A regional civil protection agency needs a camera quadcopter drone so that its crews can look over roofs, embankments and flooded roads before anyone goes in. It buys by open tender for many stations, so one standard aircraft must suit crews with short training and be kept going by the agency's own technicians with hand tools. About 100 are needed a year.

The stations already hold the flight packs: 14.8 V, 3.3 Ah, 140 x 45 x 32 mm, with an XT90 plug. They film with an action camera, 60 x 42 x 30 mm, that has no tripod thread. Some will fit another camera, up to 60 mm wide, with a 1/4-20 thread. Control is by 2.4 GHz radio and live video by 5.8 GHz. The aircraft must hold position by satellite.

The maker builds radio-controlled aircraft in small numbers. It can justify moulds only for small pieces used many times over, and it has no carbon-fibre laminate.

| Need | Target or limit |
|---|---|
| Load on the camera mount | 0.5 kg, at up to 2.4 g |
| Mass ready to fly, with action camera | 2.5 kg at most |
| Hover on one pack, with action camera | 0.11 h (6.6 min), drawing 340 W |
| Width and length, propellers turning | 850 mm each at most |
| Height | 300 mm at most |
| Camera movement | tilt 20° up to 90° down; roll 30° each way |
| Ground clearance of the mount, at any camera angle | 40 mm at least |
| Picture in hover | no visible rotor shake |
| Weather | outdoor use, light rain |
| Loss of radio | lands by itself |
| Changed without opening the electronics | pack, propellers, legs |

## Design

## What the pack allows

The pack holds 14.8 × 3.3 = 48.8 Wh. Using 80% of it at 340 W gives 6.9 minutes, only just over the target. Endurance therefore rules the mass, and I aimed for 1.95 kg, well below the 2.5 kg limit. The aircraft as drawn is heavier: about 1.2 kg of bought units and 1 kg of made pieces, fasteners and wiring, or 2.2 kg.

Full throttle lifts 52 N on 85 A, with the pack sagging to 13.2 V, and power goes as thrust to the power 1.5. Hover at 2.2 kg, or 21.6 N, then takes 85 × 13.2 × (21.6/52)¹·⁵ = 300 W. Lamps, video and electronics make it 310 W, or 7.6 minutes. That is only 9% inside the 340 W and rests on estimates, so it must be measured; the choices below are weighed at the full 340 W.

The load cases are:
- **Full thrust:** 13 N a rotor, 52 N in all. At the limit of 2.5 kg plus 0.5 kg, that is 1.8 times the weight.
- **Camera load:** 0.5 kg at 2.4 g, or 12 N.
- **Landing:** 3 kg at 3 g on four legs, or 22 N each.

## Rotors, camera and pack in one layout

| Choice | Taken | Weighed | Why it loses |
|---|---|---|---|
| Propellers | 12 inch, motors on a 440 mm square | 10 inch | hover power rises as 1/diameter: 408 W, 5.7 min |
| Camera | ahead of the nose | under the belly | the skids stand in the picture |
| Soft mounting | camera and pack together, 0.75 kg | camera mount alone, about 0.4 kg | on the same rubber, two fifths of the shake passes instead of one fifth |
| Tilt | geared servo | servo on the axis | a camera 15 mm off the axis needs 0.18 N m; the servo gives 0.17 |
| Booms | phenolic tube, 20 g each | aluminium tube, 40 g each | 80 g more costs 6% power: 6.5 min |

The pack hangs aft on the same two rails as the camera and balances it. Its tray slides to trim the aircraft. The action camera slides into a cradle, which a 1/4-20 screw holds on the tilting tray; a camera with its own thread goes on that screw instead.

## Holding four long booms

Each boom is an 18 x 16 mm tube, gripped at radii of 48 and 84 mm between two 1.5 mm plates 26 mm apart. Thrust acts at 311 mm, so the outer clamp carries 13 × 263/36 = 95 N. At its peg holes the tube has a section modulus of about 167 mm³, and 13 × 227/167 gives 18 MPa, before the local rise at the hole, which a loading test of a drilled boom must cover.

No bolt crosses the bore, because the motor leads run there. Pegs of 2.9 mm on the clamps and pods stand in 3 mm holes and keep the motor upright. Turned plugs stop the clamps from crushing the tube ends.

The price is stiffness. With a modulus of 7 GPa, and the outer clamp taken as rigid, the boom tip rises 13 × 227³/(3 × 7000 × 1936) = 3.7 mm at full thrust. With about 0.18 kg at its tip the boom swings near 22 Hz, so the flight controller must be tuned round it.

## Torque at each axis

| Axis | Needed | Available |
|---|---|---|
| Rotor | 111 W ideal at 13 N; at 60% efficiency and 7,000 rpm, 0.25 N m | 2814 outrunner, 765 rpm/V: 0.20 N m rated, 0.25 peak, so full thrust is for short bursts and, with nothing spare, must be measured on a thrust stand |
| Roll | 12 N × (18 + 15) mm × sin 30° = 0.20 N m at either end, with the camera 15 mm above the tilt axis | 0.25 N m rated, 0.45 peak |
| Tilt | 12 N × 15 mm = 0.18 N m | 0.20 N m rated, 0.36 peak |

The tilt servo turns 270°. A 23-tooth pinion on a 52-tooth gear makes that 119°, against the 110° needed, so 4.7° are spare at each end. Meshing to the nearest gear tooth can take 3.5° of that, and the rest lets the servo fall 5° short of its 270°. A 56-tooth gear would give 111° and leave only half a degree at each end.

The roll shaft runs in two 688 bearings, 13 mm between centres. With the camera pointing down, the load hangs 61.5 mm ahead of the front one, which carries 12 × 74.5/13 = 69 N. The bearings keep that load off the servo spline. The tilt axis stands 35 mm ahead of the roll plate, because the camera screw sweeps a radius of 33 mm.

## Keeping rotor shake out of the picture

At 1.95 kg, hover takes 1.95 × 9.81/4 = 4.8 N a rotor, or about 71 turns a second; at 2.2 kg it is about 75, which the rubber stops better. The rails hang in four silicone isolators, estimated at 6 N/mm each, so 0.75 kg swings at 28 Hz. With the camera pointing down, its 12 N load puts 12 × 283/160 = 21 N on the front pair, which is 1.8 mm of their 3 mm travel. The mount's own weight comes on top, so little of that travel is left; the total must be worked out from a weighed mount and measured rubber before release.

## Materials and processes at 100 a year

| Pieces | Material | Process | What it asks of the shape |
|---|---|---|---|
| Plates, discs, legs | phenolic laminate | routed | flat, with rounded inside corners |
| Booms, skids, rails | phenolic laminate | sawn tube | plain ends; boom holes in one jig |
| 16 boom clamp halves | PA6-GF30 | moulded, 1,600 a year | one shape for all, 1° draft |
| 4 isolators | silicone | moulded | flanges that strip off the tool |
| Pods, brackets, posts, camera cradle | PA12 | powder printed | pegs and bosses built in |
| Hood | polycarbonate | vacuum formed, trimmed | walls that lean inward |
| Roll housing, tilt arms, roll shaft | aluminium 6061-T6 | milled, turned | bearing seats bored from open faces |
| Camera tray | aluminium 5052-H32 | laser cut, bent | a simple U |
| Gear, pinion, boom plugs | acetal | turned; gears hobbed | round blanks |
| Tilt pivots | brass C360 | turned | slotted head |

Motors, propellers, servos, speed controllers, radios, bearings and fasteners are bought.

## Power, signals and moving leads

Full throttle draws about 85 A through the 90 A plug. The motors' supply has no fuse that could trip in flight. The camera servos have their own 5 V converter, so a jammed servo cannot stop the flight board. The satellite and compass module stands 31.5 mm above the upper plate, away from the power leads. Leads cross the roll and tilt joints in slack loops, and the pack's leads hang in a loop for the isolators' travel.

## Building and mending it

1. Fit the gear brackets, power board and speed controllers to the lower plate.
2. Build each arm with its motor, lay it in its clamps and bolt it from below.
3. Add posts, upper plate, legs, skids and rails, then the flight electronics.
4. Slide on the finished camera mount, then the battery tray, and balance.
5. Fit the hood, and the propellers last.

The pack unplugs under the belly with the hood on. Legs unbolt below the lower plate and propellers from above. Changing the power board means lifting the upper plate, but the booms stay bolted.

## Check against the brief

| Target | Verdict |
|---|---|
| 100 a year | met: two small moulds and one forming tool |
| 0.5 kg at 2.4 g | to be tested: the rotors lift 0.5 kg and the servos hold it at 2.4 g; isolator stiffness is an estimate |
| 2.5 kg | met by estimate: about 2.2 kg as drawn, 1.95 kg aimed for |
| 6.6 min, 340 W | to be tested: about 7.6 min and 310 W at 2.2 kg, by estimate |
| 850 mm | met: 745 mm |
| 300 mm | met: 252 mm to the antenna cap |
| Camera movement | met: roll 30° each way; tilt 119° against 110°, which allows for the mesh and for a servo 5° short |
| 40 mm clearance | met: 46 mm under the video antenna at full roll |
| No visible shake | to be tested: by estimate a fifth passes the isolators |
| Light rain | not met yet: the hood covers the boards from above; the motors, tilt servo and video transmitter are open, and the last two need covers, which aren't in the model yet |
| Lands on loss of radio | to be tested |
| Changes without opening | met: all three come off with the hood on |
| Position held by satellite | to be tested: receiver and compass are fitted |
| 2.4 GHz control, 5.8 GHz video | met: both are fitted |
| Stations' packs and cameras | pack met: tray and plug are drawn for it; threaded camera met: 61 mm between the pivots for 60; action camera not shown: the cradle takes a body 22 mm thick, so one must be measured |
| Hand tools | met, except that the speed controllers are soldered to the power board; the agency must say whether its technicians solder |

Three more points stay open. With an extra 0.5 kg at the camera, the centre of mass lies about 30 mm forward even with the tray fully aft, and the front rotors work about 14% harder; longer rails must be weighed against hover time. A lens wider than about 80° sees the front propellers when level: the agency must say how wide it films, and a wider picture needs the mount further forward. The legs are only 3 mm thick fore and aft, so a landing with forward speed needs a test, and thicker laminate if they crack.

To the agency: the model that follows is heavier than I aimed for, and only an estimate says that it hovers as long as you asked. The series should not be released until one aircraft has been weighed and its hover time measured on one of your packs. If it falls short, weight must come out first, beginning with the hood and plates.

design.py (build123d, millimetres) builds the pieces and their assembly, and ends with product, the parts list, where each made piece names the folder of its shop programs. Part 1 of 3:

FILE: design.py
import functools
import math

from build123d import *


# The nose points to -y. Heights in the airframe count from the boom axis.
BOOM_HEIGHT = 160
MOTOR_RADIUS = 311  # motors on a 440 square
BOOM_ANGLES = (225, 315, 45, 135)
BAY_ANGLES = (270, 0, 90, 180)  # the bay that follows each boom holds its speed controller
ROTORS = ("front right", "front left", "rear left", "rear right")
SPINS = (1, -1, 1, -1)  # 1: anticlockwise from above
BLADE_ANGLES = (41, 133, 134, 52)
M3_CLEAR, M25_CLEAR, M2_CLEAR = 3.4, 2.8, 2.2
PITCH = {2: 0.4, 2.5: 0.45, 3: 0.5, 4: 0.7, 6: 1}
INSERT_D, INSERT_L = 4, 6
PEG_D, PEG_HOLE_D, PEG_L, PEG_EDGE = 2.9, 3, 1.4, 0.3  # moulded and printed pegs that locate a piece
TAPE_T = 1

# Centre frame
PLATE_T, PLATE_GAP = 1.5, 26
PLATE_IN, PLATE_OUT = PLATE_GAP / 2, PLATE_GAP / 2 + PLATE_T
PLATE_CORNER, WINDOW_CORNER = 10, 3
LOWER_OUTLINE = [(42, -128), (76, -74), (82, -38), (82, 38), (74, 80), (30, 126)]
UPPER_OUTLINE = [(27, -134), (64, -76), (80, -36), (80, 36), (66, 76), (28, 126)]
LEAD_SLOT_R, LEAD_SLOT = 34, (8, 36)  # one in each bay of both plates
BOOM_WINDOW_R, BOOM_WINDOW = 66, (18, 22)
NOSE_WINDOW = [(-14, -113), (14, -113), (22, -92), (11, -86), (-11, -86), (-22, -92)]
CHEEK_WINDOW = [(29, -94), (53, -94), (38, -119), (27, -112)]
TAIL_WINDOW = [(-12, 110), (12, 110), (40, 94), (-40, 94)]
UPPER_SIDE_WINDOW = [(47, -14), (70, -15), (70, 15), (47, 14)]
UPPER_END_WINDOW = [(24, 59), (46, 79), (34, 104), (24, 108)]
CENTRE_WINDOW_D = 40
SPACER_X, NOSE_SPACER_Y, TAIL_SPACER_Y = 18, -121, 116
SPACER_D = 6

# Booms and their clamps
BOOM_D, BOOM_BORE, BOOM_L, BOOM_START = 18, 16, 280, 41
CLAMP_RADII, CLAMP_BOLT = (48, 84), 12.5
CLAMP_W, CLAMP_WALL, CLAMP_BOSS_D, CLAMP_SPLIT, CLAMP_DRAFT, CLAMP_PIN_TAPER, CLAMP_BLEND = 9.6, 2.2, 8.4, 0.5, 1, 0.1, 0.5
PLUG_D, PLUG_BORE, PLUG_L, PLUG_EDGE, PLUG_FLANGE_D, PLUG_FLANGE = 15.9, 13, 38, 0.5, 17.6, 1.5
ROOT_PLUG_L, PLUG_GROOVE = 14, (14.8, 3.5)  # the groove's diameter and width

# Motor pods
POD_D, POD_WALL, POD_BOTTOM, POD_SKIRT = 50, 1.5, -10.5, 9
POD_SPLIT, POD_PLAY, POD_MOUTH = 0.25, 0.3, 22
POD_BOLT_R, POD_BOLT_ANGLES = 20, (70, 110, 250, 290)
DISC_THREAD, DISC_INSERT_D, DISC_BOSS = 2.5, 3.5, (7, 7)  # the boss's diameter and height
POD_RIB_X, POD_RIB_T, POD_BOSS_D = 7, 4, 8
POD_CLAMP_X, POD_EAR_Z, POD_PEG_X, HEAD_ROOM = (-15, 0), 8, -20.5, (6.4, 2)
POD_LEAD_X, POD_LEAD_D, POD_DRAIN_X, POD_DRAIN_D = 17, 8, (-7.5, 8), 4  # the lamp's JST PH plug passes the lead hole
DISC_Z, DISC_T = 12, 2
DISC_EYE_D, COLLAR_X, COLLAR_W, COLLAR_WALL, COLLAR_H = 9.5, 16.2, 11.5, 1, 5
STRIP_W, STRIP_T, STRIP_LEDS = 8, 0.5, 12
MOTOR_Z = DISC_Z + DISC_T

# 2814 outrunner, from its base up
MOTOR_D, MOTOR_H, MOTOR_FLOOR = 35, 29.5, 4
MOTOR_CROSS, MOTOR_CROSS_ANGLE = (19, 25), 45  # M3; the leads leave between two screws
RING_Z, RING_H, RING_BORE = 5.5, 18, 31.6
STATOR_D, STATOR_H, STATOR_Z, STATOR_BORE, STATOR_TEETH, TOOTH_W, MAGNETS = 28, 14, 8, 11, 12, 2.6, 14
SHAFT_D, SHAFT_END, SHAFT_TOP = 4, -1.8, 41
MOTOR_BEARING_Z = (0.3, 19)
LEAD_OUT = (13.5, 3)  # where the three phases leave the base

# Propellers and collet adapters
COLLET_Z, COLLET_L, COLLET_HEAD_D, COLLET_CONE, COLLET_TIP_D, STUD_D = MOTOR_Z + 30, 32, 8.6, 7, 1.6, 6
COLLET_BORE, COLLET_BORE_L, COLLET_SLIT, COLLET_SLIT_L, STUD_THREAD = SHAFT_D, 12, 0.6, 11.5, (13, 25)
NECK_D, NECK_END, TOMMY_D, TOMMY_Z = 4.8, 30, 2, 28.4
DRIVER_D, DRIVER_Z, DRIVER_H, DRIVER_EDGE = 15, 1, 7, (1.5, 2.5)
HUB_D, HUB_H = 16, 7
PROP_Z = COLLET_Z + DRIVER_Z + DRIVER_H
PROP_PITCH = 114  # 12 x 4.5 inch
AEROFOIL = ([(0.5, -0.1), (0.42, 0.35), (0.15, 0.62), (-0.2, 0.42), (-0.5, -0.1)], [(-0.5, -0.1), (-0.2, -0.25), (0.15, -0.36), (0.42, -0.32), (0.5, -0.1)])
# radius, chord, thickness, height of the chord's middle, steepest angle
BLADE = [(6, 9, 4.5, 3.5, 8), (14, 12, 4, 4, 20), (25, 19, 3.2, 5.2, 27), (40, 30, 2.6, 6.8, 27), (60, 34, 2.2, 5.6, 27), (80, 34, 2, 5, 27),
         (100, 30, 1.8, 4.4, 27), (120, 24, 1.5, 3.9, 27), (138, 16, 1.2, 3.6, 27), (148, 9, 1, 3.5, 27), (152.4, 3, 0.8, 3.5, 27)]

# Hood. Rows: y, half width at the rim, height of the shoulder, half width of the crown, height of the crown
HOOD_ROWS = [(-153, 24, -17, 19, -8), (-151, 30, -3, 25, 10), (-147, 36, 5, 30, 23), (-136, 44, 12, 37, 36), (-113, 55, 18, 46, 51),
             (-78, 72, 24, 56, 64), (-42, 90, 29, 65, 72), (0, 90, 31, 70, 76),
             (42, 90, 30, 69, 75), (78, 75, 27, 62, 68), (108, 58, 22, 49, 55), (130, 44, 14, 37, 38), (143, 32, 2, 26, 17), (150, 22, -17, 17, -8)]  # tail
HOOD_WALL, HOOD_FOOT, HOOD_RIM, HOOD_NOTCH_R = 1, -30, -3, 10
HOOD_HOLE_D, GROMMET_D, GROMMET_LIP = 5, 8, 1.4
SIDE_SCREW, SIDE_SCREW_TURN = (88.45, 26, 4), 4.5  # on the hood's outer face
NOSE_SCREW, NOSE_SCREW_RISE = (0, -146.9, 21), 26.5
POST_REACH, POST_D, POST_KEY, POST_FOOT = 12, 8, 7, (5, 2.5)
NOSE_POST_T = 2
NOSE_PLATE, NOSE_PLATE_Z, NOSE_PLATE_T = (60, 11), 32, 1
ANTENNA_Y, ANTENNA_D, ANTENNA_HOLE_D, ANTENNA_TOP, ANTENNA_CAP = -46, 6, 8, 87, 5
SEAL_BORE, SEAL_D, SEAL_Z, SEAL_SLOPE = 5.5, 11, 69.9, 9.7  # a grommet in the hood's crown grips the antenna and keeps rain out

# Landing gear
BRACKET_Y, BRACKET_T = 80, 8
BRACKET_OUTLINE = [(24, -PLATE_OUT), (68, -PLATE_OUT), (68, -26), (52, -41), (30, -45), (18, -28)]
BRACKET_SCREWS = [(37, -7), (37, 7), (55, 0)]
BRACKET_FOOT, BRACKET_RING, BRACKET_MOUTH = 7, 3.5, 0.5
LEG_T, LEG_BOLTS = 3, [(49, -34), (62, -22)]
LEG_ROOT_X, LEG_TOP, LEG_UNDER = 43, -15, -42
# points on the arcs of each leg: down the outer edge, then up the inner one
FRONT_LEG = ([(81, LEG_TOP), (109, -39), (130, -73), (144, -110)], [(134, -130), (116, -77), (100, -54), (76, -43)])
REAR_LEG = ([(67, LEG_TOP), (98, -50), (126, -86), (143, -117)], [(131, -131), (112, -96), (89, -67), (60, LEG_UNDER)])
LEG_EYE, LEG_EYE_AT, LEG_EYE_ANGLE = (11, 5), (85, -32), -30
SKID_X, SKID_D, SKID_BORE, SKID_FRONT, SKID_L = 145, 8, 6, -168, 285
SLEEVE_D, SLEEVE_BORE, SLEEVE_L, SLEEVE_Y = 18, 7, 18, (-140, 99)
SKID_Z = SLEEVE_D / 2 - BOOM_HEIGHT
FOOT_R, FOOT_HOLE_D, FOOT_TIP = 8.5, 10, 3.6  # the foot is a fork that ends FOOT_TIP under the skid's axis, so that only rubber meets the ground
SKID_LAMP_Y = -120
RUBBER_GRIP = 0.2

# Payload rails and battery
RAIL_X, RAIL_Z, RAIL_D, RAIL_BORE, RAIL_L = 30, -33, 10, 8, 370
ISOLATOR_D, ISOLATOR_WALL, ISOLATOR_FLANGE, ISOLATOR_SLEEVE, ISOLATOR_SPOKE = 20, 1, (23, 1.2), (12, 18), (1.2, 6)
TIE_W, TIE_T, TIE_AT = 2.5, 1, 7.5
RAIL_BOLT, RAIL_SLIT, RAIL_WALL, RAIL_LUG, RAIL_MOUTH = 9.5, 1, 3, 14, 0.6
RAIL_CLAMP_T, RAIL_CLAMP_DROP, RAIL_CLAMP_JAW = 8, 20, 7
BATTERY, BATTERY_Y = (45, 140, 32), 118
BATTERY_TRAY, TRAY_CLAMP_Y, STRAP_Y = (62, 124), (-14, 54), (-38, 30)
STRAP_W, STRAP_T, PAD_T = 20, 1.2, 2
BALANCE_PLUG, BALANCE_AT = (4.1, 7.7, 13.3), (8, 7)  # JST XH, five poles; from the pack's end, and over its middle
BATTERY_TRAY_Z = RAIL_Z - RAIL_CLAMP_DROP - PLATE_T

# Electronics
BOARD, BOARD_T, BOARD_CORNER, BOARD_HOLES, BOARD_HOLE_D = 56, 1.6, 4, 45, 3.2
INSULATOR_T, BOARD_RISE = 0.5, 3
POWER_BOARD_Z, FLIGHT_BOARD_Z = -PLATE_IN + INSULATOR_T + BOARD_RISE, PLATE_OUT + 10
SOCKET_H = 6  # JST PH, top entry
SIGNAL_SOCKET_H = 4.5  # JST ZH, top entry: a speed controller's signal plug mates with no socket that carries a supply
INLET, INLET_NOSE, INLET_GRIP = (21, 10.2, 21), (17, 7.6, 11), 20  # XT90
INLET_PIN, INLET_HOLE_D, FEED_HOLE_D = 5.5, 5.2, 2.1  # XT90 pins, from its middle; 16 AWG wire
ESC, ESC_R = (40, 24, 9), 62
ESC_PADS = (23.5, 3.9)  # radius and half spacing of each pair of pads on the power board
SOCKET_ROW, SOCKET_SIDE = 23, 13.5  # both boards carry their sockets along the edge of each bay
FLIGHT_SOCKETS = {"link": (270, 0), "receiver": (270, -SOCKET_SIDE), "satellite": (90, 2.5), "buzzer": (180, -6)}  # bay, offset
POWER_LINK = (270, -12.5)
# Under the power board, in the lower plate's window: bay, radius, offset
BELLY_SOCKETS = {"tilt": (270, 11, -9), "roll": (270, 11, 0), "video": (270, 11, 8), "left lamp": (0, 15.5, 0), "right lamp": (180, 15.5, 0)}
DECK, DECK_Y, DECK_HOLES, DECK_RISE, GPS_RISE = (44, 52), 73, (32, 40), 20, 10
MOUNT_THREAD, POST_THREAD, POST_STUD, ANTENNA_THREAD = 4, 7, 8, 8
DECK_Z = PLATE_OUT + DECK_RISE
GPS_Z = DECK_Z + PLATE_T + GPS_RISE
BUZZER_AT = (-18, -98)  # in the nose: its magnet is 170 from the compass
RECEIVER, RECEIVER_Y = (22, 36, 10), -88
CLIP, CLIP_CHANNEL, CLIP_SLIT, CLIP_RISE = (8, 8, 3.8), (4, 2.4), 1, 1.8  # the lead lies CLIP_RISE over the face

# Camera mount. The roll frame counts from the roll axis at the front of the roll plate, the tray from the tilt axis.
ROLL_Y, TILT_AHEAD, TILT_RISE = -153, 35, 18
ROLL_PLATE_T, ROLL_HALF, ROLL_BAR, ROLL_TOP, ROLL_HUB_R = 3, 68, (-44, -23), 12, 16  # hub
LEFT_UPRIGHT, RIGHT_UPRIGHT = (-54, -39), (33, ROLL_HALF)
FLANGE_D, FLANGE_T, FLANGE_SCREW_R, FLANGE_SCREWS = 24, 5, 8.5, (90, 210, 330)
ROLL_SHAFT_D, ROLL_SHOULDER, ROLL_SHAFT_L, ROLL_FLAT = 8, (10.4, 1), 39, (3.5, 7.5)  # the flat's distance from the axis, and its length
COUPLING_D, COUPLING_L, COUPLING_WEB, COUPLING_LUG, COUPLING_SLIT, COUPLING_SCREW = 14, 14.5, 1.5, (12, 10, 7.5), 1, 8
JOURNAL_D, SLIDING_D, ROLL_SEAT_D, TILT_SEAT_D, MOUTH = 8.005, 7.99, 15.99, 8.99, 0.3  # 8 k5; 8 g6; 16 N7; 9 N7; the chamfer of a seat
HOUSING_T, HOUSING_BAR_T, HOUSING_HUB_R, HOUSING_STEM, HOUSING_WAIST, HOUSING_BOSS_R, HOUSING_LIP_D = 18, 10, 10.5, 3.5, 4, 7.5, 13.5
HOUSING_Y = ROLL_PLATE_T + FLANGE_T + ROLL_SHOULDER[1]
ROLL_BEARING, TILT_BEARING = (8, 10.6, 16, 5), (4, 5.6, 9, 4)  # 688 and 684: bore, inner ring, outside, width
WAVE_WASHER = (ROLL_SHOULDER[0], 8.2, 0.8)  # 1.5 high when free; drawn flat at its fitted height
BEARING_SPACER = (ROLL_SHOULDER[0], ROLL_SHAFT_D + 0.1, 1.5)
E_CLIP, E_CLIP_GROOVE = (14, 7, 0.9), 0.95  # DIN 6799
E_CLIP_Y = HOUSING_Y + HOUSING_T + WAVE_WASHER[2] + BEARING_SPACER[2]
SERVO_SPACER_L = 28
# length, width, depth under the ears, height over them, output from the end, hole spacing, hole, spline, spline screw
ROLL_SERVO = (35, 15, 21, 6, 8.5, 43, M3_CLEAR, 6, 3)
TILT_SERVO = (23, 12, 24, 4.5, 6, 28, M2_CLEAR, 5, 2)
SERVO_EAR_T, SERVO_BOSS_H, SPLINE_H, SPLINE_GRIP, SPLINE_BITE, SPLINE_THREAD = 2, 2, 4, 3.5, 0.03, 7
SPLINE_TEETH, SPLINE_DEPTH = 25, 0.25  # 25T servo splines of 6 and 5 mm
ARM_T, LEFT_ARM_X, RIGHT_ARM_X, ARM_EYE_R, ARM_LIP_D = 5, -44, 38, 8, 7.4
LEFT_ARM_SCREWS, RIGHT_ARM_SCREWS, ARM_THREAD = (6, -34), (6, -12), 6
LEFT_ARM_FOOT, RIGHT_ARM_FOOT, LEFT_ARM_DEPTH = -38, -18, 23
ARM_WINDOW_D, ARM_WINDOW_AT = 11, (-17, 7)
MODULE, GEAR_TEETH, PINION_TEETH, BACKLASH, MESH_ANGLE = 1, 52, 23, 0.08, 56.5
GEAR_W, GEAR_HUB, GEAR_BOSS_D, GEAR_SCREW_R, PINION_W = 5, (26, 2), 12, 9.5, 6
GEAR_WINDOW_D, GEAR_WINDOW_R, GEAR_WINDOWS = 7, 18, 6
MESH = MODULE * (GEAR_TEETH + PINION_TEETH) / 2
PINION_Y = MESH * math.cos(math.radians(MESH_ANGLE)) - TILT_AHEAD
PINION_Z = TILT_RISE - MESH * math.sin(math.radians(MESH_ANGLE))
CAMERA, CAMERA_FACE = (60, 22, 42), -12
LENS_AT, SCREEN_AT, BUTTON_AT, LAMP_AT = (14.5, 2), (-19, 6), (-5, -11), (-19, -10)
BUTTON_D, BUTTON_RING_D, LAMP_D, CAMERA_SEAM = 7, 11, 4.5, (3, 0.5)  # the seam's distance from the face, and its width
TRAY_T, TRAY_HALF, TRAY_W, TRAY_BEND = 1.5, 34, 30, 1.5
CRADLE_BASE, CRADLE_WALL, CRADLE_SQUEEZE, CRADLE_PEG_X = (40, 3.3), (22, 3), 0.3, 14  # width and thickness
CRADLE_LIP, CRADLE_ARM, CRADLE_BOSS_D, CRADLE_INSERT = (1.8, 2), 12, 13, (8, 4.5)
CRADLE_SEAT = -CAMERA[2] / 2 - PAD_T + CRADLE_SQUEEZE
TRAY_FLOOR = CRADLE_SEAT - CRADLE_BASE[1] - TRAY_T
CLINCH = {4: (5.4, 7.9, 2), 2.5: (4.2, 6.3, 1.5)}  # shank, body, height
CAMERA_SCREW_D, CAMERA_SCREW_L, CAMERA_SCREW_HOLE = 6.35, 6, 6.6  # 1/4-20 UNC
PIVOT_D, PIVOT_HEAD, PIVOT_STEP, PIVOT_THREAD, PIVOT_SLOT, PIVOT_TIP_X = 4, (9, 4), (5.5, 1), 4.5, (1, 1.5), 30.5
PIVOT_JOURNAL_D = 3.98  # slides into the 684's bore, which the crest of the M4 6g thread also passes
LEFT_PIVOT_L, RIGHT_PIVOT_L = -LEFT_ARM_X + ARM_T - PIVOT_TIP_X, RIGHT_ARM_X + ARM_T - PIVOT_TIP_X
PIVOT_SPACER_L = RIGHT_ARM_X + ARM_T - TILT_BEARING[3] - TRAY_HALF
VIDEO, VIDEO_AT = (22, 8, 27), (56, -4)
WHIP_AT, WHIP_Y, WHIP_PLUG_L, WHIP_L = (15, -27), -8, 24, 70

UP = (Align.CENTER, Align.CENTER, Align.MIN)
DOWN = (Align.CENTER, Align.CENTER, Align.MAX)
SIDES = (-1, 1)
X, Y, Z = Vector(1, 0, 0), Vector(0, 1, 0), Vector(0, 0, 1)


# ---------------------------------------------------------------- helpers
def polar(radius, angle):
    return radius * math.cos(math.radians(angle)), radius * math.sin(math.radians(angle))


def turned(point, angle):
    return tuple(Vector(*point).rotate(Axis.Z, angle))[:2]


def corners(width, length):
    return [(a * width / 2, b * length / 2) for b in SIDES for a in SIDES]


def facing(point, way):
    """A place at the point, with its z along the way."""
    return Location(Plane(origin=Vector(*point), z_dir=way))


def rounded(points, radius):
    with BuildSketch(mode=Mode.PRIVATE) as outline:
        with BuildLine():
            FilletPolyline(*points, radius=radius, close=True)
        make_face()
    return outline.sketch


def both_sides(half):
    return [*half, *((-x, y) for x, y in reversed(half))]


def section(*points):
    """The half section (radius, z) of a turned piece."""
    with BuildSketch(Plane.XZ, mode=Mode.PRIVATE) as half:
        with BuildLine():
            Polyline(*points, close=True)
        make_face()
    return half.sketch


def tapped_hole(thread, depth):
    """A blind thread down from the current locations, with its core hole."""
    Cylinder(thread / 2, depth, align=DOWN, mode=Mode.SUBTRACT)
    Cylinder((thread - PITCH[thread]) / 2, depth + 3 * PITCH[thread], align=DOWN, mode=Mode.SUBTRACT)


def insert_hole(depth, seat=INSERT_D, clear=M3_CLEAR):
    """The seat of a heat-set insert down from the current locations, with room for the screw."""
    Cylinder(seat / 2, INSERT_L, align=DOWN, mode=Mode.SUBTRACT)
    Cylinder(clear / 2, depth, align=DOWN, mode=Mode.SUBTRACT)


def peg():
    """A peg along z, with its root sunk in the piece that carries it."""
    with BuildPart(mode=Mode.PRIVATE) as pin:
        r = PEG_D / 2
        revolve(section((0, -PEG_EDGE), (r, -PEG_EDGE), (r, PEG_L - PEG_EDGE), (r - PEG_EDGE, PEG_L), (0, PEG_L)), Axis.Z)
    return pin.part


def make_tube(outside, bore, length):
    with BuildPart() as tube:
        with BuildSketch():
            Circle(outside / 2)
            Circle(bore / 2, mode=Mode.SUBTRACT)
        extrude(amount=length)
    return tube.part


def make_pad(width, length, thickness):
    with BuildPart() as pad:
        with BuildSketch():
            RectangleRounded(width, length, 2)
        extrude(amount=thickness)
    return pad.part


CLAMP_BOLTS = [turned((r, s * CLAMP_BOLT), a) for a in BOOM_ANGLES for r in CLAMP_RADII for s in SIDES]
CLAMP_PEGS = [polar(r, a) for a in BOOM_ANGLES for r in CLAMP_RADII]
POST_FACE = Vector(*SIDE_SCREW[:2]) - Vector(*polar(HOOD_WALL + GROMMET_LIP, SIDE_SCREW_TURN))
POST_AT = POST_FACE - Vector(*polar(POST_REACH, SIDE_SCREW_TURN))
POST_BOLTS = corners(2 * POST_AT.X, 2 * POST_AT.Y)
POST_PEGS = corners(*(2 * v for v in tuple(POST_AT - Vector(*polar(POST_KEY, SIDE_SCREW_TURN)))[:2]))
NOSE_BOLTS = [(s * SPACER_X, NOSE_SPACER_Y) for s in SIDES]
TAIL_BOLTS = [(s * SPACER_X, TAIL_SPACER_Y) for s in SIDES]
PLATE_SCREWS = POST_BOLTS + TAIL_BOLTS + NOSE_BOLTS
BRACKET_HOLES = [(a * x, b * BRACKET_Y + y) for b in SIDES for a in SIDES for x, y in BRACKET_SCREWS]
BOARD_SCREWS = corners(BOARD_HOLES, BOARD_HOLES)
DECK_SCREWS = [(x, y + DECK_Y) for x, y in corners(*DECK_HOLES)]
POD_BOLTS = [polar(POD_BOLT_R, a) for a in POD_BOLT_ANGLES]
POD_CLAMP_SCREWS = [(x, s * CLAMP_BOLT) for x in POD_CLAMP_X for s in SIDES]
MOTOR_HOLES = [polar(MOTOR_CROSS[k % 2] / 2, MOTOR_CROSS_ANGLE + 90 * k) for k in range(4)]
BOOM_END = BOOM_START + BOOM_L - MOTOR_RADIUS
NOSE_WAY = Vector(0, *polar(1, 180 - NOSE_SCREW_RISE))
SIDE_WAYS = [Vector(a * math.cos(math.radians(SIDE_SCREW_TURN)), b * math.sin(math.radians(SIDE_SCREW_TURN))) for a, b in corners(2, 2)]
HOOD_SCREWS = [*zip([Vector(x, y, SIDE_SCREW[2]) for x, y in corners(2 * SIDE_SCREW[0], 2 * SIDE_SCREW[1])], SIDE_WAYS), (Vector(*NOSE_SCREW), NOSE_WAY)]


# ---------------------------------------------------------------- centre frame
def centre_plate(half, holes, pegs, windows):
    with BuildSketch(mode=Mode.PRIVATE) as plate:
        add(rounded(both_sides(half), PLATE_CORNER))
        Circle(CENTRE_WINDOW_D / 2, mode=Mode.SUBTRACT)
        with PolarLocations(LEAD_SLOT_R, 4):
            RectangleRounded(*LEAD_SLOT, WINDOW_CORNER, mode=Mode.SUBTRACT)
        for window in windows:
            add(rounded(window, WINDOW_CORNER), mode=Mode.SUBTRACT)
        with Locations(*CLAMP_BOLTS, *PLATE_SCREWS, *BOARD_SCREWS, *holes):
            Circle(M3_CLEAR / 2, mode=Mode.SUBTRACT)
        with Locations(*CLAMP_PEGS, *pegs):
            Circle(PEG_HOLE_D / 2, mode=Mode.SUBTRACT)
    return plate.sketch


def make_lower_plate():
    """It stays whole under the booms, where it ties their clamps to the gear brackets."""
    windows = [NOSE_WINDOW, TAIL_WINDOW, *([(s * x, y) for x, y in CHEEK_WINDOW] for s in SIDES)]
    with BuildPart() as plate:
        extrude(centre_plate(LOWER_OUTLINE, BRACKET_HOLES, POST_PEGS, windows), amount=PLATE_T)
    return plate.part


def make_upper_plate():
    """A key reaches the gear brackets' screws through the end windows and four holes."""
    windows = [[(s * x, y) for x, y in UPPER_SIDE_WINDOW] for s in SIDES] + [[(a * x, b * y) for x, y in UPPER_END_WINDOW] for a, b in corners(2, 2)]
    with BuildPart() as plate:
        with BuildSketch():
            add(centre_plate(UPPER_OUTLINE, [*DECK_SCREWS, (0, ANTENNA_Y), *corners(2 * BRACKET_SCREWS[-1][0], 2 * BRACKET_Y)], [], windows))
            with PolarLocations(BOOM_WINDOW_R, 4, start_angle=BOOM_ANGLES[0]):
                RectangleRounded(*BOOM_WINDOW, WINDOW_CORNER, mode=Mode.SUBTRACT)
            with Locations((0, DECK_Y)):
                Circle(DECK_HOLES[0] / 2, mode=Mode.SUBTRACT)
        extrude(amount=PLATE_T)
    return plate.part


def make_boom_clamp():
    """One half: a cradle between two bolt bosses, on a web. One peg finds the plate and one the boom, whose axis is x. The upper halves get inserts."""
    height, bosses = PLATE_IN - CLAMP_SPLIT, [(0, k * CLAMP_BOLT) for k in (-1, 0, 1)]
    with BuildPart() as clamp:
        with BuildSketch(Plane.XY.offset(-CLAMP_SPLIT)):
            Rectangle(CLAMP_W, 2 * CLAMP_BOLT)
        extrude(amount=-height, taper=CLAMP_DRAFT)
        Cylinder(BOOM_D / 2 + CLAMP_WALL, 2 * CLAMP_W, rotation=(0, 90, 0), mode=Mode.INTERSECT)
        with BuildSketch(Plane.XY.offset(-CLAMP_SPLIT)) as web:
            Rectangle(CLAMP_WALL, 2 * CLAMP_BOLT)
            with Locations(*bosses):
                Circle(CLAMP_BOSS_D / 2)
            fillet(web.vertices().filter_by(lambda v: abs(abs(v.X) - CLAMP_WALL / 2) < 0.01), CLAMP_WALL / 2)
        extrude(amount=-height, taper=CLAMP_DRAFT)
        on_cradle = lambda p: abs(math.hypot(p.Y, p.Z) - BOOM_D / 2 - CLAMP_WALL) < 0.01 and abs(p.X) < CLAMP_BOSS_D / 2 and p.Z < -2 * CLAMP_SPLIT
        fillet(clamp.edges().filter_by(lambda edge: on_cradle(edge @ 0.5)), CLAMP_BLEND)
        with Locations(*[(0, s * CLAMP_BOLT, INSERT_L - PLATE_IN) for s in SIDES]):
            Cylinder(INSERT_D / 2, INSERT_L, align=DOWN, mode=Mode.SUBTRACT)
            Cone(M3_CLEAR / 2, M3_CLEAR / 2 + CLAMP_PIN_TAPER, height - INSERT_L, align=UP, mode=Mode.SUBTRACT)
        Cylinder(BOOM_D / 2, 2 * CLAMP_W, rotation=(0, 90, 0), mode=Mode.SUBTRACT)
        with Locations((0, 0, -BOOM_D / 2), facing((0, 0, -PLATE_IN), -Z)):
            add(peg())
    return clamp.part


BOOM_HOLES = [r - BOOM_START for r in (*CLAMP_RADII, MOTOR_RADIUS + POD_PEG_X)]


def make_boom():
    """The holes lie in one plane. The pegs of clamps and pod stand in them, and keep the motor upright within 0.7 degrees; nothing crosses the bore."""
    with BuildPart() as boom:
        with BuildSketch(Plane.YZ):
            Circle(BOOM_D / 2)
            Circle(BOOM_BORE / 2, mode=Mode.SUBTRACT)
        extrude(amount=BOOM_L)
        with Locations(*[(x, 0) for x in BOOM_HOLES]):
            Cylinder(PEG_HOLE_D / 2, 2 * BOOM_D, mode=Mode.SUBTRACT)
    return boom.part


# ---------------------------------------------------------------- motor pods
TIP_PLUG, ROOT_PLUG = (PLUG_L, BOOM_L - BOOM_HOLES[-1]), (ROOT_PLUG_L, BOOM_HOLES[0])  # length, groove from the flange


def boom_plug(length, groove):
    """Keeps the boom's end from being crushed, and its flange keeps the leads off the cut fibres. The tip of a peg in its groove keeps it in."""
    r, bore, edge = PLUG_D / 2, PLUG_BORE / 2, PLUG_EDGE
    floor, low, high = PLUG_GROOVE[0] / 2, -groove - PLUG_GROOVE[1] / 2, -groove + PLUG_GROOVE[1] / 2
    with BuildPart() as plug:
        revolve(section((bore, -length), (r - edge, -length), (r, edge - length), (r, low), (floor, low), (floor, high), (r, high), (r, 0), (PLUG_FLANGE_D / 2, 0),
                        (PLUG_FLANGE_D / 2, PLUG_FLANGE), (bore + edge, PLUG_FLANGE), (bore, PLUG_FLANGE - edge)), Axis.Z)
    return plug.part


def make_tube_plug():
    return boom_plug(*TIP_PLUG)


def make_root_plug():
    return boom_plug(*ROOT_PLUG)


POD_FLOOR = POD_BOTTOM - POD_WALL


def lead_notch(grow):
    """The notch in the motor disc, or what lies so far outside the collar's face."""
    with BuildSketch(mode=Mode.PRIVATE) as notch:
        with Locations((COLLAR_X - grow, 0)):
            RectangleRounded(POD_D / 2, COLLAR_W + 2 * grow, 2 + grow, align=(Align.MIN, Align.CENTER))
    return notch.sketch


def make_pod_shell():
    """The cup under the motor, with the lower cradles, the skirt for the LED strip, and a collar that keeps the motor's leads off the disc. The boom comes in from -x."""
    r, top = POD_D / 2, DISC_Z - POD_PLAY
    with BuildPart() as pod:
        revolve(section((0, POD_BOTTOM), (r - POD_WALL, POD_BOTTOM), (r - POD_WALL, top), (r, top), (r, POD_BOTTOM), (r - STRIP_T, POD_BOTTOM),
                        (r - STRIP_T, POD_BOTTOM - POD_SKIRT), (r - STRIP_T - POD_WALL, POD_BOTTOM - POD_SKIRT), (r - STRIP_T - POD_WALL, POD_FLOOR), (0, POD_FLOOR)), Axis.Z)
        with BuildSketch(Plane.XY.offset(POD_BOTTOM)):
            with Locations(*[(x, 0) for x in POD_CLAMP_X]):
                SlotCenterToCenter(2 * CLAMP_BOLT, POD_BOSS_D, rotation=90)
            with Locations((POD_CLAMP_X[0], 0)):
                Rectangle(r, POD_MOUTH, align=(Align.MAX, Align.CENTER))
            Circle(r - POD_WALL / 2, mode=Mode.INTERSECT)
        extrude(amount=-POD_BOTTOM - POD_SPLIT)
        with BuildSketch(Plane.XY.offset(MOTOR_Z + POD_PLAY)):
            Circle(r)
            add(lead_notch(0), mode=Mode.INTERSECT)
            with BuildSketch(mode=Mode.SUBTRACT):
                Circle(r - POD_WALL)
                add(lead_notch(-COLLAR_WALL), mode=Mode.INTERSECT)
        extrude(amount=-COLLAR_H)
        with BuildSketch(Plane.YZ.offset(BOOM_END)):
            Circle(BOOM_D / 2)
        extrude(amount=-POD_D, mode=Mode.SUBTRACT)
        with Locations((-r, 0, -POD_SPLIT)):
            Box(POD_D / 2, POD_MOUTH, POD_D, align=UP, mode=Mode.SUBTRACT)
        with Locations(*[(*p, DISC_Z) for p in POD_BOLTS]):  # room for the saddle's bosses
            Cylinder(DISC_BOSS[0] / 2 + POD_PLAY, DISC_BOSS[1] + 2 * POD_PLAY, align=DOWN, mode=Mode.SUBTRACT)
        with Locations(*[facing((*p, POD_FLOOR), -Z) for p in POD_CLAMP_SCREWS]):  # the screws draw the inserts against a shoulder
            insert_hole(-POD_FLOOR)
        with Locations((POD_LEAD_X, 0, POD_FLOOR)):
            Cylinder(POD_LEAD_D / 2, POD_WALL, align=UP, mode=Mode.SUBTRACT)
        with Locations(*[(x, 0, POD_FLOOR) for x in POD_DRAIN_X]):
            Cylinder(POD_DRAIN_D / 2, POD_WALL, align=UP, mode=Mode.SUBTRACT)
    return pod.part


def make_pod_saddle():
    """The upper cradle: unbroken over the boom, with four ears close beside it for the clamp screws, and four bosses that carry the motor disc."""
    r = POD_D / 2
    with BuildPart() as saddle:
        with BuildSketch(Plane.XY.offset(POD_SPLIT)):
            with Locations((POD_RIB_X + POD_RIB_T / 2, 0)):
                Rectangle(POD_D, POD_MOUTH - 2 * POD_PLAY, align=(Align.MAX, Align.CENTER))
            Circle(r, mode=Mode.INTERSECT)
        extrude(amount=DISC_Z - POD_SPLIT)
        with BuildSketch(Plane.XY.offset(POD_SPLIT)):
            with Locations(*[(x, 0) for x in POD_CLAMP_X]):
                SlotCenterToCenter(2 * CLAMP_BOLT, POD_BOSS_D, rotation=90)
            Circle(r - POD_WALL - POD_PLAY, mode=Mode.INTERSECT)
        extrude(amount=POD_EAR_Z - POD_SPLIT)
        with BuildSketch(Plane.XY.offset(DISC_Z)):
            with Locations(*[(s * POD_RIB_X, 0) for s in SIDES]):
                Rectangle(POD_RIB_T, 2 * POD_BOLTS[0][1])
            with Locations(*POD_BOLTS):
                Circle(DISC_BOSS[0] / 2)
        extrude(amount=-DISC_BOSS[1])
        Cylinder(BOOM_D / 2, 2 * POD_D, rotation=(0, 90, 0), mode=Mode.SUBTRACT)
        with Locations(facing((POD_PEG_X, 0, BOOM_D / 2), -Z)):
            add(peg())
        with Locations(*[(*p, POD_EAR_Z) for p in POD_CLAMP_SCREWS]):
            Cylinder(M3_CLEAR / 2, POD_EAR_Z, align=DOWN, mode=Mode.SUBTRACT)
            Cylinder(HEAD_ROOM[0] / 2, DISC_Z, align=UP, mode=Mode.SUBTRACT)
        with Locations(*[(*p, DISC_Z) for p in POD_BOLTS]):
            insert_hole(DISC_Z, DISC_INSERT_D, M25_CLEAR)
        with Locations(*[(*p, DISC_Z) for p in MOTOR_HOLES]):  # room for the motor screws' heads
            Cylinder(HEAD_ROOM[0] / 2, HEAD_ROOM[1], align=DOWN, mode=Mode.SUBTRACT)
        with Locations((0, 0, DISC_Z)):  # and for the shaft's end
            Cylinder(SHAFT_D / 2 + 0.5, 0.6, align=DOWN, mode=Mode.SUBTRACT)
    return saddle.part


def make_motor_disc():
    with BuildPart() as disc:
        with BuildSketch():
            Circle(POD_D / 2)
            Circle(DISC_EYE_D / 2, mode=Mode.SUBTRACT)
            with Locations(*MOTOR_HOLES):
                Circle(M3_CLEAR / 2, mode=Mode.SUBTRACT)
            with Locations(*POD_BOLTS):
                Circle(M25_CLEAR / 2, mode=Mode.SUBTRACT)
            add(lead_notch(POD_PLAY), mode=Mode.SUBTRACT)
        extrude(amount=DISC_T)
    return disc.part


def make_led_strip():
    return make_tube(POD_D, POD_D - 2 * STRIP_T, STRIP_W)


def make_led_row():
    with BuildPart() as leds:
        with BuildSketch(Plane.XY.offset(STRIP_W / 2)):
            Circle(POD_D / 2 + 0.2)
        extrude(amount=0.3, both=True)
        with BuildSketch(Plane.XY.offset(STRIP_W / 2)):
            with PolarLocations(POD_D / 2 + 0.7, STRIP_LEDS, start_angle=180 / STRIP_LEDS):
                Rectangle(2, 5)
        extrude(amount=2.5, both=True)
        Cylinder(POD_D / 2, STRIP_W, align=UP, mode=Mode.SUBTRACT)
    return leds.part


# ---------------------------------------------------------------- motor, as bought
def make_motor_base():
    r, seat, width = MOTOR_D / 2, TILT_BEARING[2] / 2, TILT_BEARING[3]
    low, high = MOTOR_BEARING_Z
    with BuildPart() as base:
        revolve(section((seat, 0), (r - 2.5, 0), (r, MOTOR_FLOOR), (r, RING_Z - 0.5), (r - 1.3, RING_Z - 0.5), (r - 2, MOTOR_FLOOR), (6.5, MOTOR_FLOOR), (6.5, STATOR_Z),
                        (STATOR_BORE / 2, STATOR_Z), (STATOR_BORE / 2, high + width), (seat, high + width), (seat, high), (3.7, high), (3.7, low + width), (seat, low + width)), Axis.Z)
        with Locations(*MOTOR_HOLES):
            Cylinder(1.5, MOTOR_FLOOR, align=UP, mode=Mode.SUBTRACT)
        with PolarLocations(11, 3, start_angle=90, angular_range=270):
            Cylinder(2.6, MOTOR_FLOOR, align=UP, mode=Mode.SUBTRACT)
        with Locations((r, 0, LEAD_OUT[1] - 1.8)):
            Box(10, 9, RING_Z, align=UP, mode=Mode.SUBTRACT)
    return base.part


def stator_outline():
    with BuildSketch(mode=Mode.PRIVATE) as lamination:
        Circle(STATOR_D / 2)
        Circle(STATOR_D / 2 - 1.1, mode=Mode.SUBTRACT)
        with PolarLocations(STATOR_D / 2, STATOR_TEETH, start_angle=180 / STATOR_TEETH):
            Rectangle(4, 1.6, mode=Mode.SUBTRACT)
        with PolarLocations(10, STATOR_TEETH):
            Rectangle(7, TOOTH_W)
        Circle(7.5)
        Circle(STATOR_BORE / 2, mode=Mode.SUBTRACT)
    return lamination.sketch


def make_motor_stator():
    with BuildPart() as stator:
        with BuildSketch(Plane.XY.offset(STATOR_Z)):
            add(stator_outline())
        extrude(amount=STATOR_H)
    return stator.part


def make_motor_windings():
    """Twelve coils, the ring that links them, and the sleeved ends of the three phases."""
    with BuildPart() as windings:
        with BuildSketch(Plane.YZ.offset(7.8), mode=Mode.PRIVATE) as coil:
            with Locations((0, STATOR_Z + STATOR_H / 2)):
                RectangleRounded(4, STATOR_H + 3.6, 1.6)
                Rectangle(TOOTH_W, STATOR_H, mode=Mode.SUBTRACT)
        one = extrude(coil.sketch, amount=4.8, mode=Mode.PRIVATE)
        with PolarLocations(0, STATOR_TEETH):
            add(one)
        revolve(section((9, RING_Z), (11.5, RING_Z), (11.5, STATOR_Z - 1), (9, STATOR_Z - 1)), Axis.Z)
        with BuildSketch(Plane.XZ):
            Polygon((10.5, 4.6), (12.7, 4.6), (12.7, LEAD_OUT[1] - 1.6), (LEAD_OUT[0], LEAD_OUT[1] - 1.6), (LEAD_OUT[0], 4.8), (12.7, 6), (10.5, 6), align=None)
        extrude(amount=4, both=True)
    return windings.part


def make_motor_ring():
    with BuildPart() as ring:
        revolve(section((RING_BORE / 2, RING_Z), (MOTOR_D / 2, RING_Z), (MOTOR_D / 2, RING_Z + RING_H), (RING_BORE / 2, RING_Z + RING_H)), Axis.Z)
    return ring.part


def make_motor_magnets():
    with BuildPart() as magnets:
        with BuildSketch(Plane.XY.offset(STATOR_Z)):
            Circle(RING_BORE / 2)
            Circle(STATOR_D / 2 + 0.3, mode=Mode.SUBTRACT)
        extrude(amount=STATOR_H + 1)
        with Locations((0, 0, STATOR_Z)):
            with PolarLocations(RING_BORE / 2, MAGNETS):
                Box(6, 1.6, STATOR_H, align=UP, mode=Mode.SUBTRACT)
    return magnets.part


def make_motor_bell():
    r, z, seat = MOTOR_D / 2, RING_Z + RING_H, MOTOR_BEARING_Z[1] + TILT_BEARING[3]
    with BuildPart() as bell:
        revolve(section((SHAFT_D / 2, seat), (2.8, seat), (2.8, z + 0.5), (5, z + 1), (6, MOTOR_H - 2.3), (11.5, MOTOR_H - 2.3), (r - 1.8, z + 1), (r - 1.8, z), (r, z), (r, z + 2),
                        (12.5, MOTOR_H - 0.6), (7, MOTOR_H - 0.6), (6.5, MOTOR_H), (SHAFT_D / 2, MOTOR_H)), Axis.Z)
        with Locations((0, 0, z + 1.5)):
            with PolarLocations(11.5, 6):  # cooling holes
                Cylinder(2.9, MOTOR_H, align=UP, mode=Mode.SUBTRACT)
    return bell.part


def make_motor_shaft():
    r = SHAFT_D / 2
    with BuildPart() as shaft:
        revolve(section((0, SHAFT_END), (r, SHAFT_END), (r, -0.8), (1.6, -0.8), (1.6, -0.2), (r, -0.2), (r, SHAFT_TOP - 0.4), (r - 0.4, SHAFT_TOP), (0, SHAFT_TOP)), Axis.Z)
    return shaft.part


def make_motor_circlip():
    """The clip and its shim."""
    with BuildPart() as clip:
        revolve(section((1.6, -0.8), (3.5, -0.8), (3.5, -0.2), (2.8, -0.2), (2.8, MOTOR_BEARING_Z[0]), (SHAFT_D / 2, MOTOR_BEARING_Z[0]), (SHAFT_D / 2, -0.2), (1.6, -0.2)), Axis.Z)
        with Locations((3, 0, -0.8)):
            Box(6, 2.6, 0.6, align=UP, mode=Mode.SUBTRACT)
    return clip.part


# ---------------------------------------------------------------- propellers
def cone_radius(z):
    return COLLET_HEAD_D / 2 - (COLLET_HEAD_D - STUD_D) / 2 * z / COLLET_CONE


def make_prop_collet():
    """The propeller nut draws its slit cone into the driver, which shuts it on the motor shaft. A pin through the neck holds it against the lock nut's drag."""
    r, neck = STUD_D / 2, NECK_D / 2
    with BuildPart() as collet:
        revolve(section((COLLET_BORE / 2 + 0.3, 0), (COLLET_HEAD_D / 2, 0), (r, COLLET_CONE), (r, STUD_THREAD[1]), (neck, STUD_THREAD[1] + r - neck), (neck, NECK_END),
                        (COLLET_TIP_D / 2, COLLET_L), (0, COLLET_L), (0, COLLET_BORE_L), (COLLET_BORE / 2, COLLET_BORE_L), (COLLET_BORE / 2, 0.3)), Axis.Z)
        Box(COLLET_SLIT, 2 * COLLET_HEAD_D, COLLET_SLIT_L, align=UP, mode=Mode.SUBTRACT)
        with Locations((0, 0, TOMMY_Z)):
            Cylinder(TOMMY_D / 2, STUD_D, rotation=(0, 90, 0), mode=Mode.SUBTRACT)
    return collet.part


DRIVER_BORE = STUD_D + 0.2
DRIVER_CONE_END = COLLET_CONE * (COLLET_HEAD_D - DRIVER_BORE) / (COLLET_HEAD_D - STUD_D) - DRIVER_Z


def make_prop_driver():
    r = DRIVER_D / 2
    with BuildPart() as driver:
        revolve(section((cone_radius(DRIVER_Z), 0), (r - DRIVER_EDGE[0], 0), (r, DRIVER_EDGE[1]), (r, DRIVER_H), (DRIVER_BORE / 2, DRIVER_H), (DRIVER_BORE / 2, DRIVER_CONE_END)), Axis.Z)
    return driver.part


def make_propeller(spin):
    with BuildPart() as blade:
        for radius, chord, thick, height, steepest in faired(BLADE):
            angle = min(math.degrees(math.atan(PROP_PITCH / (2 * math.pi * radius))), steepest)
            with BuildSketch(Plane.YZ.offset(radius).shift_origin((radius, 0, height)).rotated((spin * angle, 0, 0))):
                with BuildLine():
                    for face in AEROFOIL:
                        Spline(*[(spin * u * chord, v * thick) for u, v in face])
                make_face()
        loft()
    with BuildPart() as propeller:
        Cylinder(HUB_D / 2, HUB_H, align=UP)
        with PolarLocations(0, 2):
            add(blade.part)
        Cylinder(STUD_D / 2 + 0.03, HUB_H, align=UP, mode=Mode.SUBTRACT)
    return propeller.part


# ---------------------------------------------------------------- hood
def faired(points, steps=2):
    """Points on the cubic B-spline that starts and ends with the given ones."""
    ends = [tuple(2 * a - b for a, b in zip(points[i], points[j])) for i, j in ((0, 1), (-1, -2))]
    p, out = [ends[0], *points, ends[1]], []
    for k in range(len(points) - 1):
        for t in (n / steps for n in range(steps)):
            weights = ((1 - t) ** 3, 3 * t ** 3 - 6 * t * t + 4, -3 * t ** 3 + 3 * t * t + 3 * t + 1, t ** 3)
            out.append(tuple(sum(w * v for w, v in zip(weights, column)) / 6 for column in zip(*p[k:k + 4])))
    return [*out, points[-1]]


def hood_profile(y, rim, shoulder, crown, top):
    """Across the hood at y: skirt, shoulder, valley and crown."""
    shelf, skirt = rim - crown, shoulder - HOOD_FOOT
    valley = shoulder + 0.35 * shelf
    rise = top - valley
    half = [(rim + 1, HOOD_FOOT), (rim - 0.8, shoulder - 0.45 * skirt), (rim - 2, shoulder - 0.12 * skirt), (rim - 2 - 0.06 * shelf, shoulder), (rim - 2 - 0.35 * shelf, valley - 0.2 * shelf),
            (crown + 0.12 * shelf, valley - 0.04 * shelf), (crown, valley + 0.01 * rise), (crown - 0.2, valley + 0.1 * rise), (crown - 1, valley + 0.5 * rise), (0.86 * crown, top - 0.11 * rise), (0.45 * crown, top - 0.01 * rise)]
    return [Vector(x, y, z) for x, z in faired([*half, (0, top), *((-x, z) for x, z in reversed(half))])]


@functools.cache
def hood_body(inset=0.0):
    """The hood's outer form as a solid, or the form that lies so far inside it."""
    grid = [hood_profile(*row) for row in faired(HOOD_ROWS)]
    span = lambda line, k: line[min(k + 1, len(line) - 1)] - line[max(k - 1, 0)]
    sections = []
    for i, profile in enumerate(grid):
        normals = [span([other[j] for other in grid], i).cross(span(profile, j)).normalized() for j in range(len(profile))]
        back = Y * (-inset * normals[len(profile) // 2].Y)  # the section stays plane
        points = [p + back - Vector(n.X, 0, n.Z) * ((inset + n.dot(back)) / (1 - n.Y ** 2)) for p, n in zip(profile, normals)]
        for k in (0, -1):
            points[k] = Vector(points[k].X, points[k].Y, HOOD_FOOT)
        sections.append(Face(Wire([Edge.make_spline(points, parameters=list(range(len(points)))), Edge.make_line(points[-1], points[0])])))
    with BuildPart() as body:
        loft(sections)
    return body.part


def make_hood():
    far = 2 * MOTOR_RADIUS
    with BuildPart() as hood:
        add(hood_body())
        split(bisect_by=Plane.XY.offset(HOOD_RIM))
        add(hood_body(HOOD_WALL), mode=Mode.SUBTRACT)
        for angle in BOOM_ANGLES[:2]:  # each notch runs on to the opposite boom
            with Locations(Rot(0, 0, angle)):
                with Locations(Rot(0, 90, 0)):
                    Cylinder(HOOD_NOTCH_R, far, mode=Mode.SUBTRACT)
                Box(far, 2 * HOOD_NOTCH_R, 2 * HOOD_NOTCH_R, align=DOWN, mode=Mode.SUBTRACT)
        with BuildSketch(Plane.XY.offset(HOOD_NOTCH_R)):  # the rim stays up between the front booms
            Polygon((0, 0), polar(far, BOOM_ANGLES[0]), polar(far, BOOM_ANGLES[1]), align=None)
        extrude(amount=HOOD_FOOT, mode=Mode.SUBTRACT)
        with Locations(*[facing(point, way) for point, way in HOOD_SCREWS]):
            Cylinder(HOOD_HOLE_D / 2, 8 * HOOD_WALL, mode=Mode.SUBTRACT)
        with Locations((0, ANTENNA_Y, 0)):
            Cylinder(ANTENNA_HOLE_D / 2, ANTENNA_TOP, align=UP, mode=Mode.SUBTRACT)
    return hood.part


def make_nose_plate():
    with BuildPart() as plate:
        with BuildSketch(Plane.XZ):
            with Locations((0, NOSE_PLATE_Z)):
                RectangleRounded(*NOSE_PLATE, 1.5)
        extrude(amount=-ROLL_Y + 10)
        add(hood_body(-NOSE_PLATE_T - 0.1), mode=Mode.INTERSECT)
        add(hood_body(-0.1), mode=Mode.SUBTRACT)
    return plate.part


def make_hood_post():
    """Stands between the plates on a screw at each end, keyed by a peg under its foot; its lug, along x, takes a hood screw."""
    with BuildPart() as post:
        Cylinder(POST_D / 2, PLATE_GAP)
        with BuildSketch(Plane.XZ):
            Polygon((0, -PLATE_IN + 4), (POST_REACH, SIDE_SCREW[2] - 5), (POST_REACH, SIDE_SCREW[2] + 4.5), (0, PLATE_IN - 2), align=None)
        extrude(amount=POST_D / 2, both=True)
        with BuildSketch(Plane.XY.offset(-PLATE_IN)):
            SlotCenterPoint((-POST_KEY / 2, 0), (0, 0), POST_FOOT[0])
        extrude(amount=POST_FOOT[1])
        with Locations(facing((-POST_KEY, 0, -PLATE_IN), -Z)):
            add(peg())
        with Locations(*[facing((0, 0, s * PLATE_IN), Z * s) for s in SIDES]):
            insert_hole(PLATE_IN)
        with Locations(facing((POST_REACH, 0, SIDE_SCREW[2]), X)):
            insert_hole(INSERT_L + 2)
    return post.part


NOSE_POST_FACE = Vector(*NOSE_SCREW) - NOSE_WAY * (HOOD_WALL + GROMMET_LIP)

def make_nose_post():
    """Lies on the upper plate under the two nose screws, and reaches forward to the hood's nose screw."""
    face = NOSE_POST_FACE - Vector(0, NOSE_SPACER_Y, PLATE_OUT)
    along = Vector(0, NOSE_WAY.Z, -NOSE_WAY.Y) * 4.5
    edge = UPPER_OUTLINE[0][1] - NOSE_SPACER_Y - 0.5
    with BuildPart() as post:
        with BuildSketch():
            SlotCenterToCenter(2 * SPACER_X, POST_D + 1)
            with Locations(*[(s * SPACER_X, 0) for s in SIDES]):
                Circle(M3_CLEAR / 2, mode=Mode.SUBTRACT)
        extrude(amount=NOSE_POST_T)
        with BuildSketch(Plane.YZ):
            Polygon((POST_D / 2, 0), (POST_D / 2, NOSE_POST_T), (edge, 8), ((face + along).Y, (face + along).Z), ((face - along).Y, (face - along).Z), (edge - 4, -4), (edge, -4), (edge, 0), align=None)
        extrude(amount=POST_D / 2 + 1, both=True)
        with Locations(facing(face, NOSE_WAY)):
            insert_hole(INSERT_L + 1.5)
    return post.part


# ---------------------------------------------------------------- landing gear, rails and battery tray
def make_gear_bracket():
    """Carries a leg and an isolator. Its foot reaches fore and aft, so that two of its three inserts take a scuff of the skid."""
    (pair_x, pair_y), seat = BRACKET_SCREWS[1], ISOLATOR_D / 2
    with BuildPart() as bracket:
        with BuildSketch() as outline:
            Polygon(*reversed(BRACKET_OUTLINE), align=None)
            fillet(outline.vertices().filter_by(lambda v: v.Y < -PLATE_OUT - 1 and v.X > LEG_ROOT_X), 8)
            with Locations((RAIL_X, RAIL_Z)):
                Circle(seat + BRACKET_RING)
                Circle(seat, mode=Mode.SUBTRACT)
            with Locations(*LEG_BOLTS):
                Circle(M3_CLEAR / 2, mode=Mode.SUBTRACT)
        extrude(amount=BRACKET_T / 2, both=True)
        with BuildSketch(Plane((pair_x, -PLATE_OUT, 0), x_dir=Z, z_dir=Y)):
            SlotCenterToCenter(2 * pair_y, 2 * INSERT_D)
        extrude(amount=-BRACKET_FOOT)
        with Locations(*[facing((RAIL_X, RAIL_Z, s * BRACKET_T / 2), Z * s) for s in SIDES]):
            Cone(seat, seat + BRACKET_MOUTH, BRACKET_MOUTH, align=DOWN, mode=Mode.SUBTRACT)
        with Locations(*[facing((x, -PLATE_OUT, y), Y) for x, y in BRACKET_SCREWS]):
            insert_hole(INSERT_L + 2)
    return bracket.part


def make_rail_isolator():
    """A sleeve on the rail hangs by four spokes in a flanged ring. In silicone of 30 Shore A it gives 6 N/mm over 3 mm:
    the 0.75 kg on the rails swing at 28 Hz, and get a fifth of the rotors' 71 Hz."""
    r, bore, flange, t, lip = ISOLATOR_D / 2, ISOLATOR_D / 2 - ISOLATOR_WALL, ISOLATOR_FLANGE[0] / 2, BRACKET_T / 2, ISOLATOR_FLANGE[1]
    with BuildPart() as isolator:
        revolve(section((bore, -t - lip), (flange, -t - lip), (flange, -t), (r, -t), (r, t), (flange, t), (flange, t + lip), (bore, t + lip)), Axis.Z)
        with PolarLocations(0, 2, start_angle=45, angular_range=180):
            Box(ISOLATOR_D - ISOLATOR_WALL, *ISOLATOR_SPOKE)
        Cylinder(ISOLATOR_SLEEVE[0] / 2, ISOLATOR_SLEEVE[1])
        Cylinder((RAIL_D - RUBBER_GRIP) / 2, ISOLATOR_SLEEVE[1], mode=Mode.SUBTRACT)
    return isolator.part


def make_rail_tie():
    """Drawn tight on an isolator's sleeve, so that the rail cannot creep along."""
    r = (ISOLATOR_SLEEVE[0] - RUBBER_GRIP) / 2
    with BuildPart() as tie:
        with BuildSketch():
            Circle(r + TIE_T)
            Circle(r, mode=Mode.SUBTRACT)
            with Locations((0, -r - TIE_T / 2)):
                Rectangle(4.5, 3.5, align=(Align.CENTER, Align.MAX))
        extrude(amount=TIE_W / 2, both=True)
    return tie.part


def leg_outline(outer, inner):
    outer_foot, inner_foot = (SKID_X + FOOT_R, SKID_Z), (SKID_X - FOOT_R, SKID_Z)
    with BuildSketch(mode=Mode.PRIVATE) as outline:
        with BuildLine():
            Polyline(inner[3], (LEG_ROOT_X, LEG_UNDER), (LEG_ROOT_X, LEG_TOP), outer[0])
            ThreePointArc(*outer[:3])
            ThreePointArc(*outer[2:], outer_foot)
            ThreePointArc(outer_foot, (SKID_X, SKID_Z - FOOT_R), inner_foot)
            ThreePointArc(inner_foot, *inner[:2])
            ThreePointArc(*inner[1:])
        make_face()
        fillet(outline.vertices().filter_by(lambda v: v.X < LEG_ROOT_X + 1), WINDOW_CORNER)
        with Locations((SKID_X, SKID_Z)):
            Circle(FOOT_HOLE_D / 2, mode=Mode.SUBTRACT)
        with Locations((SKID_X, SKID_Z - FOOT_TIP)):
            Rectangle(4 * FOOT_R, FOOT_R, align=(Align.CENTER, Align.MAX), mode=Mode.SUBTRACT)
        with Locations(*LEG_BOLTS):
            Circle(M3_CLEAR / 2, mode=Mode.SUBTRACT)
    return outline.sketch


def make_front_leg():
    with BuildPart() as leg:
        with BuildSketch():
            add(leg_outline(*FRONT_LEG))
            with Locations(LEG_EYE_AT):
                SlotOverall(*LEG_EYE, rotation=LEG_EYE_ANGLE, mode=Mode.SUBTRACT)
        extrude(amount=LEG_T / 2, both=True)
    return leg.part


def make_rear_leg():
    with BuildPart() as leg:
        extrude(leg_outline(*REAR_LEG), amount=LEG_T / 2, both=True)
    return leg.part


def make_skid():
    return make_tube(SKID_D, SKID_BORE, SKID_L)


def make_skid_sleeve():
    """Stretched over the skid, so that a landing with way on does not push it along."""
    return make_tube(SLEEVE_D, SLEEVE_BORE, SLEEVE_L)


def make_rail():
    return make_tube(RAIL_D, RAIL_BORE, RAIL_L)


def make_rail_clamp():
    """A slit collar on a rail, whose bolt also carries the battery tray."""
    r = RAIL_D / 2 + RAIL_WALL
    with BuildPart() as clamp:
        with BuildSketch():
            Circle(r)
            Polygon((RAIL_BOLT - 5, -RAIL_CLAMP_DROP), (RAIL_LUG, -RAIL_CLAMP_DROP), (RAIL_LUG, RAIL_CLAMP_JAW), (0, RAIL_CLAMP_JAW), (-r + 1, -3), align=None)
            Circle(RAIL_D / 2, mode=Mode.SUBTRACT)
            Rectangle(RAIL_LUG, RAIL_SLIT, align=(Align.MIN, Align.CENTER), mode=Mode.SUBTRACT)
        extrude(amount=RAIL_CLAMP_T / 2, both=True)
        with Locations(*[facing((0, 0, s * RAIL_CLAMP_T / 2), Z * s) for s in SIDES]):
            Cone(RAIL_D / 2, RAIL_D / 2 + RAIL_MOUTH, RAIL_MOUTH, align=DOWN, mode=Mode.SUBTRACT)
        with Locations(facing((RAIL_BOLT, 0, 0), Y)):
            Cylinder(M3_CLEAR / 2, 4 * RAIL_CLAMP_DROP, mode=Mode.SUBTRACT)
    return clamp.part


TRAY_BOLTS = [(s * (RAIL_X + RAIL_BOLT), y) for y in TRAY_CLAMP_Y for s in SIDES]


def make_battery_tray():
    with BuildPart() as tray:
        with BuildSketch() as outline:
            Rectangle(*BATTERY_TRAY)
            with Locations(*[(0, y) for y in TRAY_CLAMP_Y]):
                Rectangle(2 * (RAIL_X + RAIL_LUG + 1), 2 * (BATTERY_TRAY[1] / 2 - TRAY_CLAMP_Y[1]))
            fillet(outline.vertices(), WINDOW_CORNER)
            with Locations(*TRAY_BOLTS):
                Circle(M3_CLEAR / 2, mode=Mode.SUBTRACT)
            with Locations(*[(s * (BATTERY[0] + STRAP_T) / 2, y) for y in STRAP_Y for s in SIDES]):
                SlotOverall(STRAP_W + 5, 4, rotation=90, mode=Mode.SUBTRACT)
            with Locations((0, sum(STRAP_Y) / 2)):
                RectangleRounded(BATTERY[0] / 2, 2 * STRAP_W, WINDOW_CORNER, mode=Mode.SUBTRACT)
        extrude(amount=PLATE_T)
    return tray.part


def make_battery_pad():
    return make_pad(BATTERY[0] - 5, BATTERY_TRAY[1] - 4, PAD_T)


def make_battery():
    with BuildPart() as pack:
        Box(*BATTERY, align=DOWN)
        fillet(pack.edges(), 2)
    return pack.part


def make_balance_plug():
    with BuildPart() as plug:
        Box(*BALANCE_PLUG, align=(Align.MAX, Align.MIN, Align.CENTER))
    return plug.part


def make_strap():
    height = PLATE_T + PAD_T + BATTERY[2]
    with BuildPart() as strap:
        with BuildSketch(Plane.XZ):
            with Locations((0, PLATE_T - height / 2)):
                RectangleRounded(BATTERY[0] + 2 * STRAP_T, height + 2 * STRAP_T, 1 + STRAP_T)
                RectangleRounded(BATTERY[0], height, 1, mode=Mode.SUBTRACT)
        extrude(amount=STRAP_W / 2, both=True)
    return strap.part


# ---------------------------------------------------------------- electronics
def make_board():
    with BuildPart() as board:
        with BuildSketch():
            RectangleRounded(BOARD, BOARD, BOARD_CORNER)
            with Locations(*BOARD_SCREWS):
                Circle(BOARD_HOLE_D / 2, mode=Mode.SUBTRACT)
        extrude(amount=BOARD_T)
    return board.part


def make_power_board():
    with BuildPart() as board:
        add(make_board())
        with Locations(*[(s * INLET_PIN, 0, BOARD_T) for s in SIDES]):
            Hole(INLET_HOLE_D / 2)
        with Locations(*[in_bay(bay, ESC_PADS[0], s * ESC_PADS[1], BOARD_T) for bay in BAY_ANGLES for s in SIDES]):
            Hole(FEED_HOLE_D / 2)
    return board.part
